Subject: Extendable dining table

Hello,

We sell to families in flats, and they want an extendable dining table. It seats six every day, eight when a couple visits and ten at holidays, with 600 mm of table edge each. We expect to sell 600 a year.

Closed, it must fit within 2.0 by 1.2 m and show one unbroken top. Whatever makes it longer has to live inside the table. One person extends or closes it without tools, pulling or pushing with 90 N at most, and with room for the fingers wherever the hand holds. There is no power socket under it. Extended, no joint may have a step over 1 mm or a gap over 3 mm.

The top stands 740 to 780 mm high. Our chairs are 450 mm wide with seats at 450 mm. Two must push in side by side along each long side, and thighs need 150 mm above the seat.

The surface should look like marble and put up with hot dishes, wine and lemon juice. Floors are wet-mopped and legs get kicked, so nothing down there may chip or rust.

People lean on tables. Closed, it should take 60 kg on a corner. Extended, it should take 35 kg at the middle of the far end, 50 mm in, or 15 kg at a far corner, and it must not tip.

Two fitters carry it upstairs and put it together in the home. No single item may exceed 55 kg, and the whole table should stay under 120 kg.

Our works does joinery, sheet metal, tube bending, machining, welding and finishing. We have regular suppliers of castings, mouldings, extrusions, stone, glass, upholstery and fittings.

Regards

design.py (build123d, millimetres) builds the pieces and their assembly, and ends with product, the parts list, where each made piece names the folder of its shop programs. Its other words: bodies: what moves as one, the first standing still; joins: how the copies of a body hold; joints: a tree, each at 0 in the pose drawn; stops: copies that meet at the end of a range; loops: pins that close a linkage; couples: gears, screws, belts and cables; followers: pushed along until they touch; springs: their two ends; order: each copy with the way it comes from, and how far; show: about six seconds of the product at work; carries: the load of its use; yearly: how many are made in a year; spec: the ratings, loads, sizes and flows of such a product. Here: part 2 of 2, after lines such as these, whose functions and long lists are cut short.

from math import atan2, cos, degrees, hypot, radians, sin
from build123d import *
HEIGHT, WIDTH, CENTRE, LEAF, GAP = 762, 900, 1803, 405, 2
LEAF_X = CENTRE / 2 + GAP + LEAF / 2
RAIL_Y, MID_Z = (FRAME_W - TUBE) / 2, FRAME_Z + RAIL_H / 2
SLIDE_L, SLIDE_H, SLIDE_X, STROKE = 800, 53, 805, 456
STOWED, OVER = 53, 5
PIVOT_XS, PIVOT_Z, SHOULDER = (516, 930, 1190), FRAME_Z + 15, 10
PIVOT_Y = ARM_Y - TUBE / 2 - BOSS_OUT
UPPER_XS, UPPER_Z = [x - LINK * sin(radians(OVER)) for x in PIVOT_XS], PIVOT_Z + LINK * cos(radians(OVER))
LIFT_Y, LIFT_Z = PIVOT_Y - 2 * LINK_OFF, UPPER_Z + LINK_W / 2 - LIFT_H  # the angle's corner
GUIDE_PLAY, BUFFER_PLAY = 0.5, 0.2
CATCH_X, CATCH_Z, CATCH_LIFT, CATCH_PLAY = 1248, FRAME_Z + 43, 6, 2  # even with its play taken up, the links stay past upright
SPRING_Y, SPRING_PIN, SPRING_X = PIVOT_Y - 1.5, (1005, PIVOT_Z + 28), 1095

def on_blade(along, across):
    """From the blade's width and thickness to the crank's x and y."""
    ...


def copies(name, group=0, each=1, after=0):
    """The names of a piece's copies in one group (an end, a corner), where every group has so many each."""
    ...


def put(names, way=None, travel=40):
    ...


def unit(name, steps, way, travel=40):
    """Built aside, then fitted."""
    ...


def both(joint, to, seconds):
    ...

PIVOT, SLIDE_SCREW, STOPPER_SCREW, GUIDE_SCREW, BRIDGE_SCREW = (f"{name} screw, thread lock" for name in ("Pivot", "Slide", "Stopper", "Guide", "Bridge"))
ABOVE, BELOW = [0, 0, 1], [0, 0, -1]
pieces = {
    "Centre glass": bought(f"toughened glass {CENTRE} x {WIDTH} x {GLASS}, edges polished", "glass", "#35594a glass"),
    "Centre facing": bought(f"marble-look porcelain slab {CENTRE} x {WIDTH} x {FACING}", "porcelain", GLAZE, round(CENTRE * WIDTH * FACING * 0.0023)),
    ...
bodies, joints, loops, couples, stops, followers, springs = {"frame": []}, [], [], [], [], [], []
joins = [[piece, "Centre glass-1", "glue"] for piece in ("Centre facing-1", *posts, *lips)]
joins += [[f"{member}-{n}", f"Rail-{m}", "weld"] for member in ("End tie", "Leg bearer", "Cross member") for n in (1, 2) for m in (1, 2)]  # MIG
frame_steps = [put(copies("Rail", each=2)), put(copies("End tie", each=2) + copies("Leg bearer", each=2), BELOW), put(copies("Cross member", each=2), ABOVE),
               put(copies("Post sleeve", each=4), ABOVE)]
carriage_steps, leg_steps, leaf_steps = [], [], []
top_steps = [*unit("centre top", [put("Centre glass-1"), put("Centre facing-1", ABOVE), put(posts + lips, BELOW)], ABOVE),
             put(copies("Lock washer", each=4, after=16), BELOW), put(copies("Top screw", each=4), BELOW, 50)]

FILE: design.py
for e, (end, way) in enumerate((("right", 1), ("left", -1))):
    carriage, leaf, lock, out, across, cross = f"{end} carriage", f"{end} leaf", f"{end} catch", [way, 0, 0], [0, -way, 0], f"Cross member-{e + 1}"
    end_bar, bridge, glass, facing, lug, catch = (f"{name}-{e + 1}" for name in ("End bar", "Bridge", "Leaf glass", "Leaf facing", "Catch lug", "Catch"))
    catch_screw, catch_bush, catch_washer = (f"{name}-{25 + e}" for name in (PIVOT, "Link bush", "Thrust washer"))
    catch_boss, catch_pin, ties = f"Lift boss-{13 + e}", f"Stop pin-{9 + e}", copies("Lift tie", e, 2)
    bodies[carriage], bodies[leaf], bodies[lock] = [end_bar, lug, catch_boss, catch_pin, catch_screw, catch_washer], [bridge, glass, facing, *ties], [catch, catch_bush]
    joins += [[facing, glass, "glue"], [catch_bush, catch, "press"]] + [[piece, lug, "weld"] for piece in (end_bar, catch_boss, catch_pin)]  # MIG
    joints.append({"name": f"{end} slide", "type": "slide", "on": "frame", "moves": carriage, "at": [way * SLIDE_X, 0, MID_Z], "axis": [-way, 0, 0], "range": [-BUFFER_PLAY, STROKE],
                   "after": {lock: CATCH_LIFT}, "holds_by": [catch, ties[1]]})
    joints.append({"name": lock, "type": "hinge", "on": carriage, "moves": lock, "at": [way * CATCH_X, 0, CATCH_Z], "axis": [0, way, 0], "range": [0, CATCH_LIFT], "holds_by": "hand"})
    stops += [{"joint": lock, "at": at, "between": [catch, catch_pin]} for at in (0, CATCH_LIFT)]
    welding = [put(end_bar), *unit(f"{end} lug", [put(lug), put([catch_boss, catch_pin], across)], [-way, 0, 0])]
    catching = [*unit(lock, [put(catch), put(catch_bush, [0, way, 0])], across), put(catch_washer, across), put(catch_screw, across)]
    lift_welding, rolling, fitting, hanging, pinning, stopping, leaf_washers, leaf_nuts = [put(ties)], [put(bridge)], [], [], [], [], [], []
    bonding = [put(glass), put(facing, ABOVE)]

    for s, (hand, side) in enumerate((("left", 1), ("right", -1))):
        c = 2 * e + s  # the corner
        outside, inside = [0, way * side, 0], [0, -way * side, 0]
        place = lambda x, y, z: [way * x, way * side * y, z]
        arm, bar, crank, stopper = (f"{name} {hand}-{e + 1}" for name in ("Arm", "Lift bar", "Crank", "Stopper"))
        shell, back, cap, glide, head = (f"{name}-{c + 1}" for name in ("Blade shell", "Blade back", "Foot cap", "Glide", "Head plate"))
        fixed, moving, roller, strip, tape, spring = (f"{name}-{c + 1}" for name in ("Slide fixed rail", "Slide moving rail", "Roller", "Leaf strip", "Bonding tape", "Spring"))
        guide, buffer, bridge_screw, seat, hook = (f"{name}-{c + 1}" for name in ("Guide", "Buffer", BRIDGE_SCREW, "Bumper boss", "Spring post"))
        pins, studs, bumper = copies("Stop pin", c, 2) + copies("Spring pin", c), copies("Weld stud", c, 2), copies("Bumper", c) + copies("Bumper stud", c)
        setting, clamping, bumper_nut = copies("Setting nut", c, 2), copies("Clamping nut", c, 2), f"Setting nut-{9 + c}"
        over, under = copies("Stud washer", c, 2), copies("Stud washer", c, 2, after=8)
        rail, rail_nuts, rail_screws = f"Rail-{1 if way * side > 0 else 2}", copies("Rivet nut", c, 4), copies(SLIDE_SCREW, c, 4)
        arm_nuts, arm_screws, shims = copies("Rivet nut", c, 4, after=16), copies(SLIDE_SCREW, c, 4, after=16), copies("Slide shim", c, 4)
        guide_nuts = copies("Rivet nut", c, 2, after=32)
        lower_bosses, lower, lower_washers = (copies(name, c, 3) for name in ("Pivot boss", PIVOT, "Thrust washer"))
        upper_bosses, upper, upper_washers = copies("Lift boss", c, 3), copies(PIVOT, c, 3, after=12), copies("Thrust washer", c, 3, after=12)
        bodies[carriage] += [arm, moving, spring, *lower_bosses, *pins, *arm_nuts, *shims, *arm_screws, *lower, *lower_washers]  # the spring's outer hook rides with the leaf
        bodies[leaf] += [bar, hook, seat, bridge_screw, roller, strip, tape, bumper_nut, *bumper, *studs, *upper_bosses, *upper, *upper_washers,
                         *over, *under, *setting, *clamping]  # the roller turns freely on the bridge
        springs.append({"copy": spring, "from": [carriage, place(SPRING_PIN[0], SPRING_Y, SPRING_PIN[1])], "to": [leaf, place(SPRING_X, SPRING_Y, UPPER_Z)]})

        joins += [[a, b, "weld"] for a, b in ((back, shell), (cap, shell), (cap, back), (crank, back), (crank, shell), (head, crank), (head, shell))]  # TIG
        joins += [[piece, arm, "weld"] for piece in (end_bar, *lower_bosses, *pins)] + [[piece, bar, "weld"] for piece in (hook, seat, *upper_bosses, *ties)]  # MIG
        joins += [[f"Post sleeve-{c + 1}", cross, "weld"]]  # MIG
        joins += [[stud, strip, "weld"] for stud in studs]  # capacitor discharge
        joins += [[nut, tube, "crimp"] for tube, nuts in ((rail, rail_nuts), (arm, arm_nuts), (cross, guide_nuts)) for nut in nuts]
        joins += [[glide, cap, "glue"], [buffer, stopper, "glue"], [tape, strip, "glue"], [tape, glass, "glue"]]  # the tape is self-adhesive
        joins += [[f"Rail plug-{c + 1}", rail, "press"], [f"Cross plug-{c + 1}", cross, "press"]]

        lift_welding += unit(f"lift bar {c + 1}", [put(bar), put([hook, *upper_bosses], outside), put(seat, ABOVE)], outside)
        rolling.append(put(roller, outside, 80))
        hanging.append(put(bridge_screw, outside))
        for k, n in enumerate(range(3 * c + 1, 3 * c + 4)):
            link, body, bushes = f"Link-{n}", f"link {n}", [f"Link bush-{n}", f"Link bush-{n + 12}"]
            bodies[body] = [link, *bushes]
            joins += [[bush, link, "press"] for bush in bushes]
            hanging += unit(body, [put(link), put(bushes[0], outside), put(bushes[1], inside)], outside)
            joints.append({"name": body, "type": "hinge", "on": carriage, "moves": body, "at": place(PIVOT_XS[k], PIVOT_Y, PIVOT_Z), "axis": [0, way, 0], "range": [0, STOWED + OVER]})
            eye = {"at": place(UPPER_XS[k], LIFT_Y, UPPER_Z), "axis": across}
            if s == k == 0:
                joints.append({"name": f"{end} level", "type": "hinge", "on": body, "moves": leaf, "range": [0, STOWED + OVER], **eye})
                couples.append({"follows": f"{end} level", "drive": body, "ratio": 1, "between": [upper[2], f"Link-{n + 2}"]})  # the other links keep the leaf level, with no gears
                # The roller is led both ways: the buffer holds it back as the leaf opens, and the guide as it closes
                followers.append({"joint": body, "between": [roller, buffer, guide], "pushed": True})
                # Open, the pull ends on the buffers once the links meet their pins; closed, the slides' own stops and detents hold
                stops += [{"joint": f"{end} slide", "at": -BUFFER_PLAY, "between": [f"Link-{n + 1}", pins[0]]}, {"joint": f"{end} slide", "at": STROKE, "between": [moving, fixed]}]
            else:
                loops.append({"between": [body, leaf], **eye})
                couples.append({"follows": body, "drive": f"link {6 * e + 1}", "ratio": 1, "between": [link, upper[k]]})  # a parallelogram turns all links alike, with no gears
            if k == 1:
                stops += [{"joint": body, "at": 0, "between": [link, pins[0]]}, {"joint": body, "at": STOWED + OVER, "between": [link, pins[1]]}]

        frame_steps += [put(f"Rail plug-{c + 1}", out), put(f"Cross plug-{c + 1}", outside), put(rail_nuts, inside, 15), put(fixed, inside), put(rail_screws, inside, 20),
                        put(guide_nuts, out, 15), put(guide, out), put(copies(GUIDE_SCREW, c, 2), out)]
        welding += [put(arm, outside), put(lower_bosses + pins, inside)]
        fitting += [put(arm_nuts, outside, 15), put(shims, outside, 15), put(moving, outside), put(arm_screws, outside, 20)]
        hanging += [put(upper_washers, outside), put(upper, outside), *unit(f"bumper {c + 1}", [put(bumper), put(bumper_nut, BELOW)], ABOVE)]
        pinning += [put(lower_washers, inside), put(lower, inside), {"put": [spring], "in_place": "opened"}]  # stretched and hung on by its open hooks
        stopping += [*unit(f"stopper {c + 1}", [put(stopper), put(buffer, [-way, 0, 0])], ABOVE, 90), put(copies("Washer", c, 2), ABOVE), put(copies(STOPPER_SCREW, c, 2), ABOVE)]
        leg_steps += [*unit(f"leg {c + 1}", [put(shell), put(back, place(*on_blade(0, -1), 0)), put(cap, BELOW), put(crank, ABOVE), put(head, ABOVE), put(glide, BELOW)], BELOW),
                      put(copies("Lock washer", c, 4), BELOW), put(copies("Cap screw", c, 4), BELOW, 50)]
        bonding += unit(f"strip {c + 1}", [put(strip), put(studs, BELOW), put(tape, ABOVE), put(setting, BELOW)], BELOW)
        leaf_washers.append(put(over, ABOVE))
        leaf_nuts += [put(under, BELOW), put(clamping, BELOW)]

    lift = unit(f"{end} lift", lift_welding + unit(f"{end} bridge", rolling, ABOVE) + hanging, ABOVE, 90)
    carriage_steps += unit(carriage, welding + fitting + lift + pinning + catching, out, 400) + stopping
    leaf_steps += leaf_washers + unit(leaf, bonding, ABOVE, 60) + leaf_nuts

LOWERED = 60  # the carriage's travel after which the leaf has sunk

product = {
    "name": "Extendable dining table",
    "yearly": 600,
    "pieces": pieces, "bodies": bodies, "joins": joins, "joints": joints, "loops": loops, "couples": couples, "stops": stops, "followers": followers, "springs": springs,
    "order": frame_steps + carriage_steps + leg_steps + top_steps + leaf_steps,  # each weldment is coated or polished before more goes on it
    "show": [both("catch", CATCH_LIFT, 0.3), both("slide", LOWERED, 1), both("slide", STROKE, 1.7), both("slide", LOWERED, 1.7), both("slide", 0, 1), both("catch", 0, 0.3)],
    "carries": [{"on": ["Centre facing-1"], "newtons": 670}, {"on": ["Leaf facing-1"], "newtons": 400}],
    "spec": {"size": [CENTRE + 2 * (LEAF + GAP), WIDTH, HEIGHT],
             "loads": [{"on": "Leaf facing-2", "newtons": 400, "way": BELOW, "at": [50 - LEAF_X - LEAF / 2, 0, HEIGHT]}],
             "work": [{"drive": "right slide", "by": "hand", "out": "link 1", "travel": STOWED + OVER}]},
}
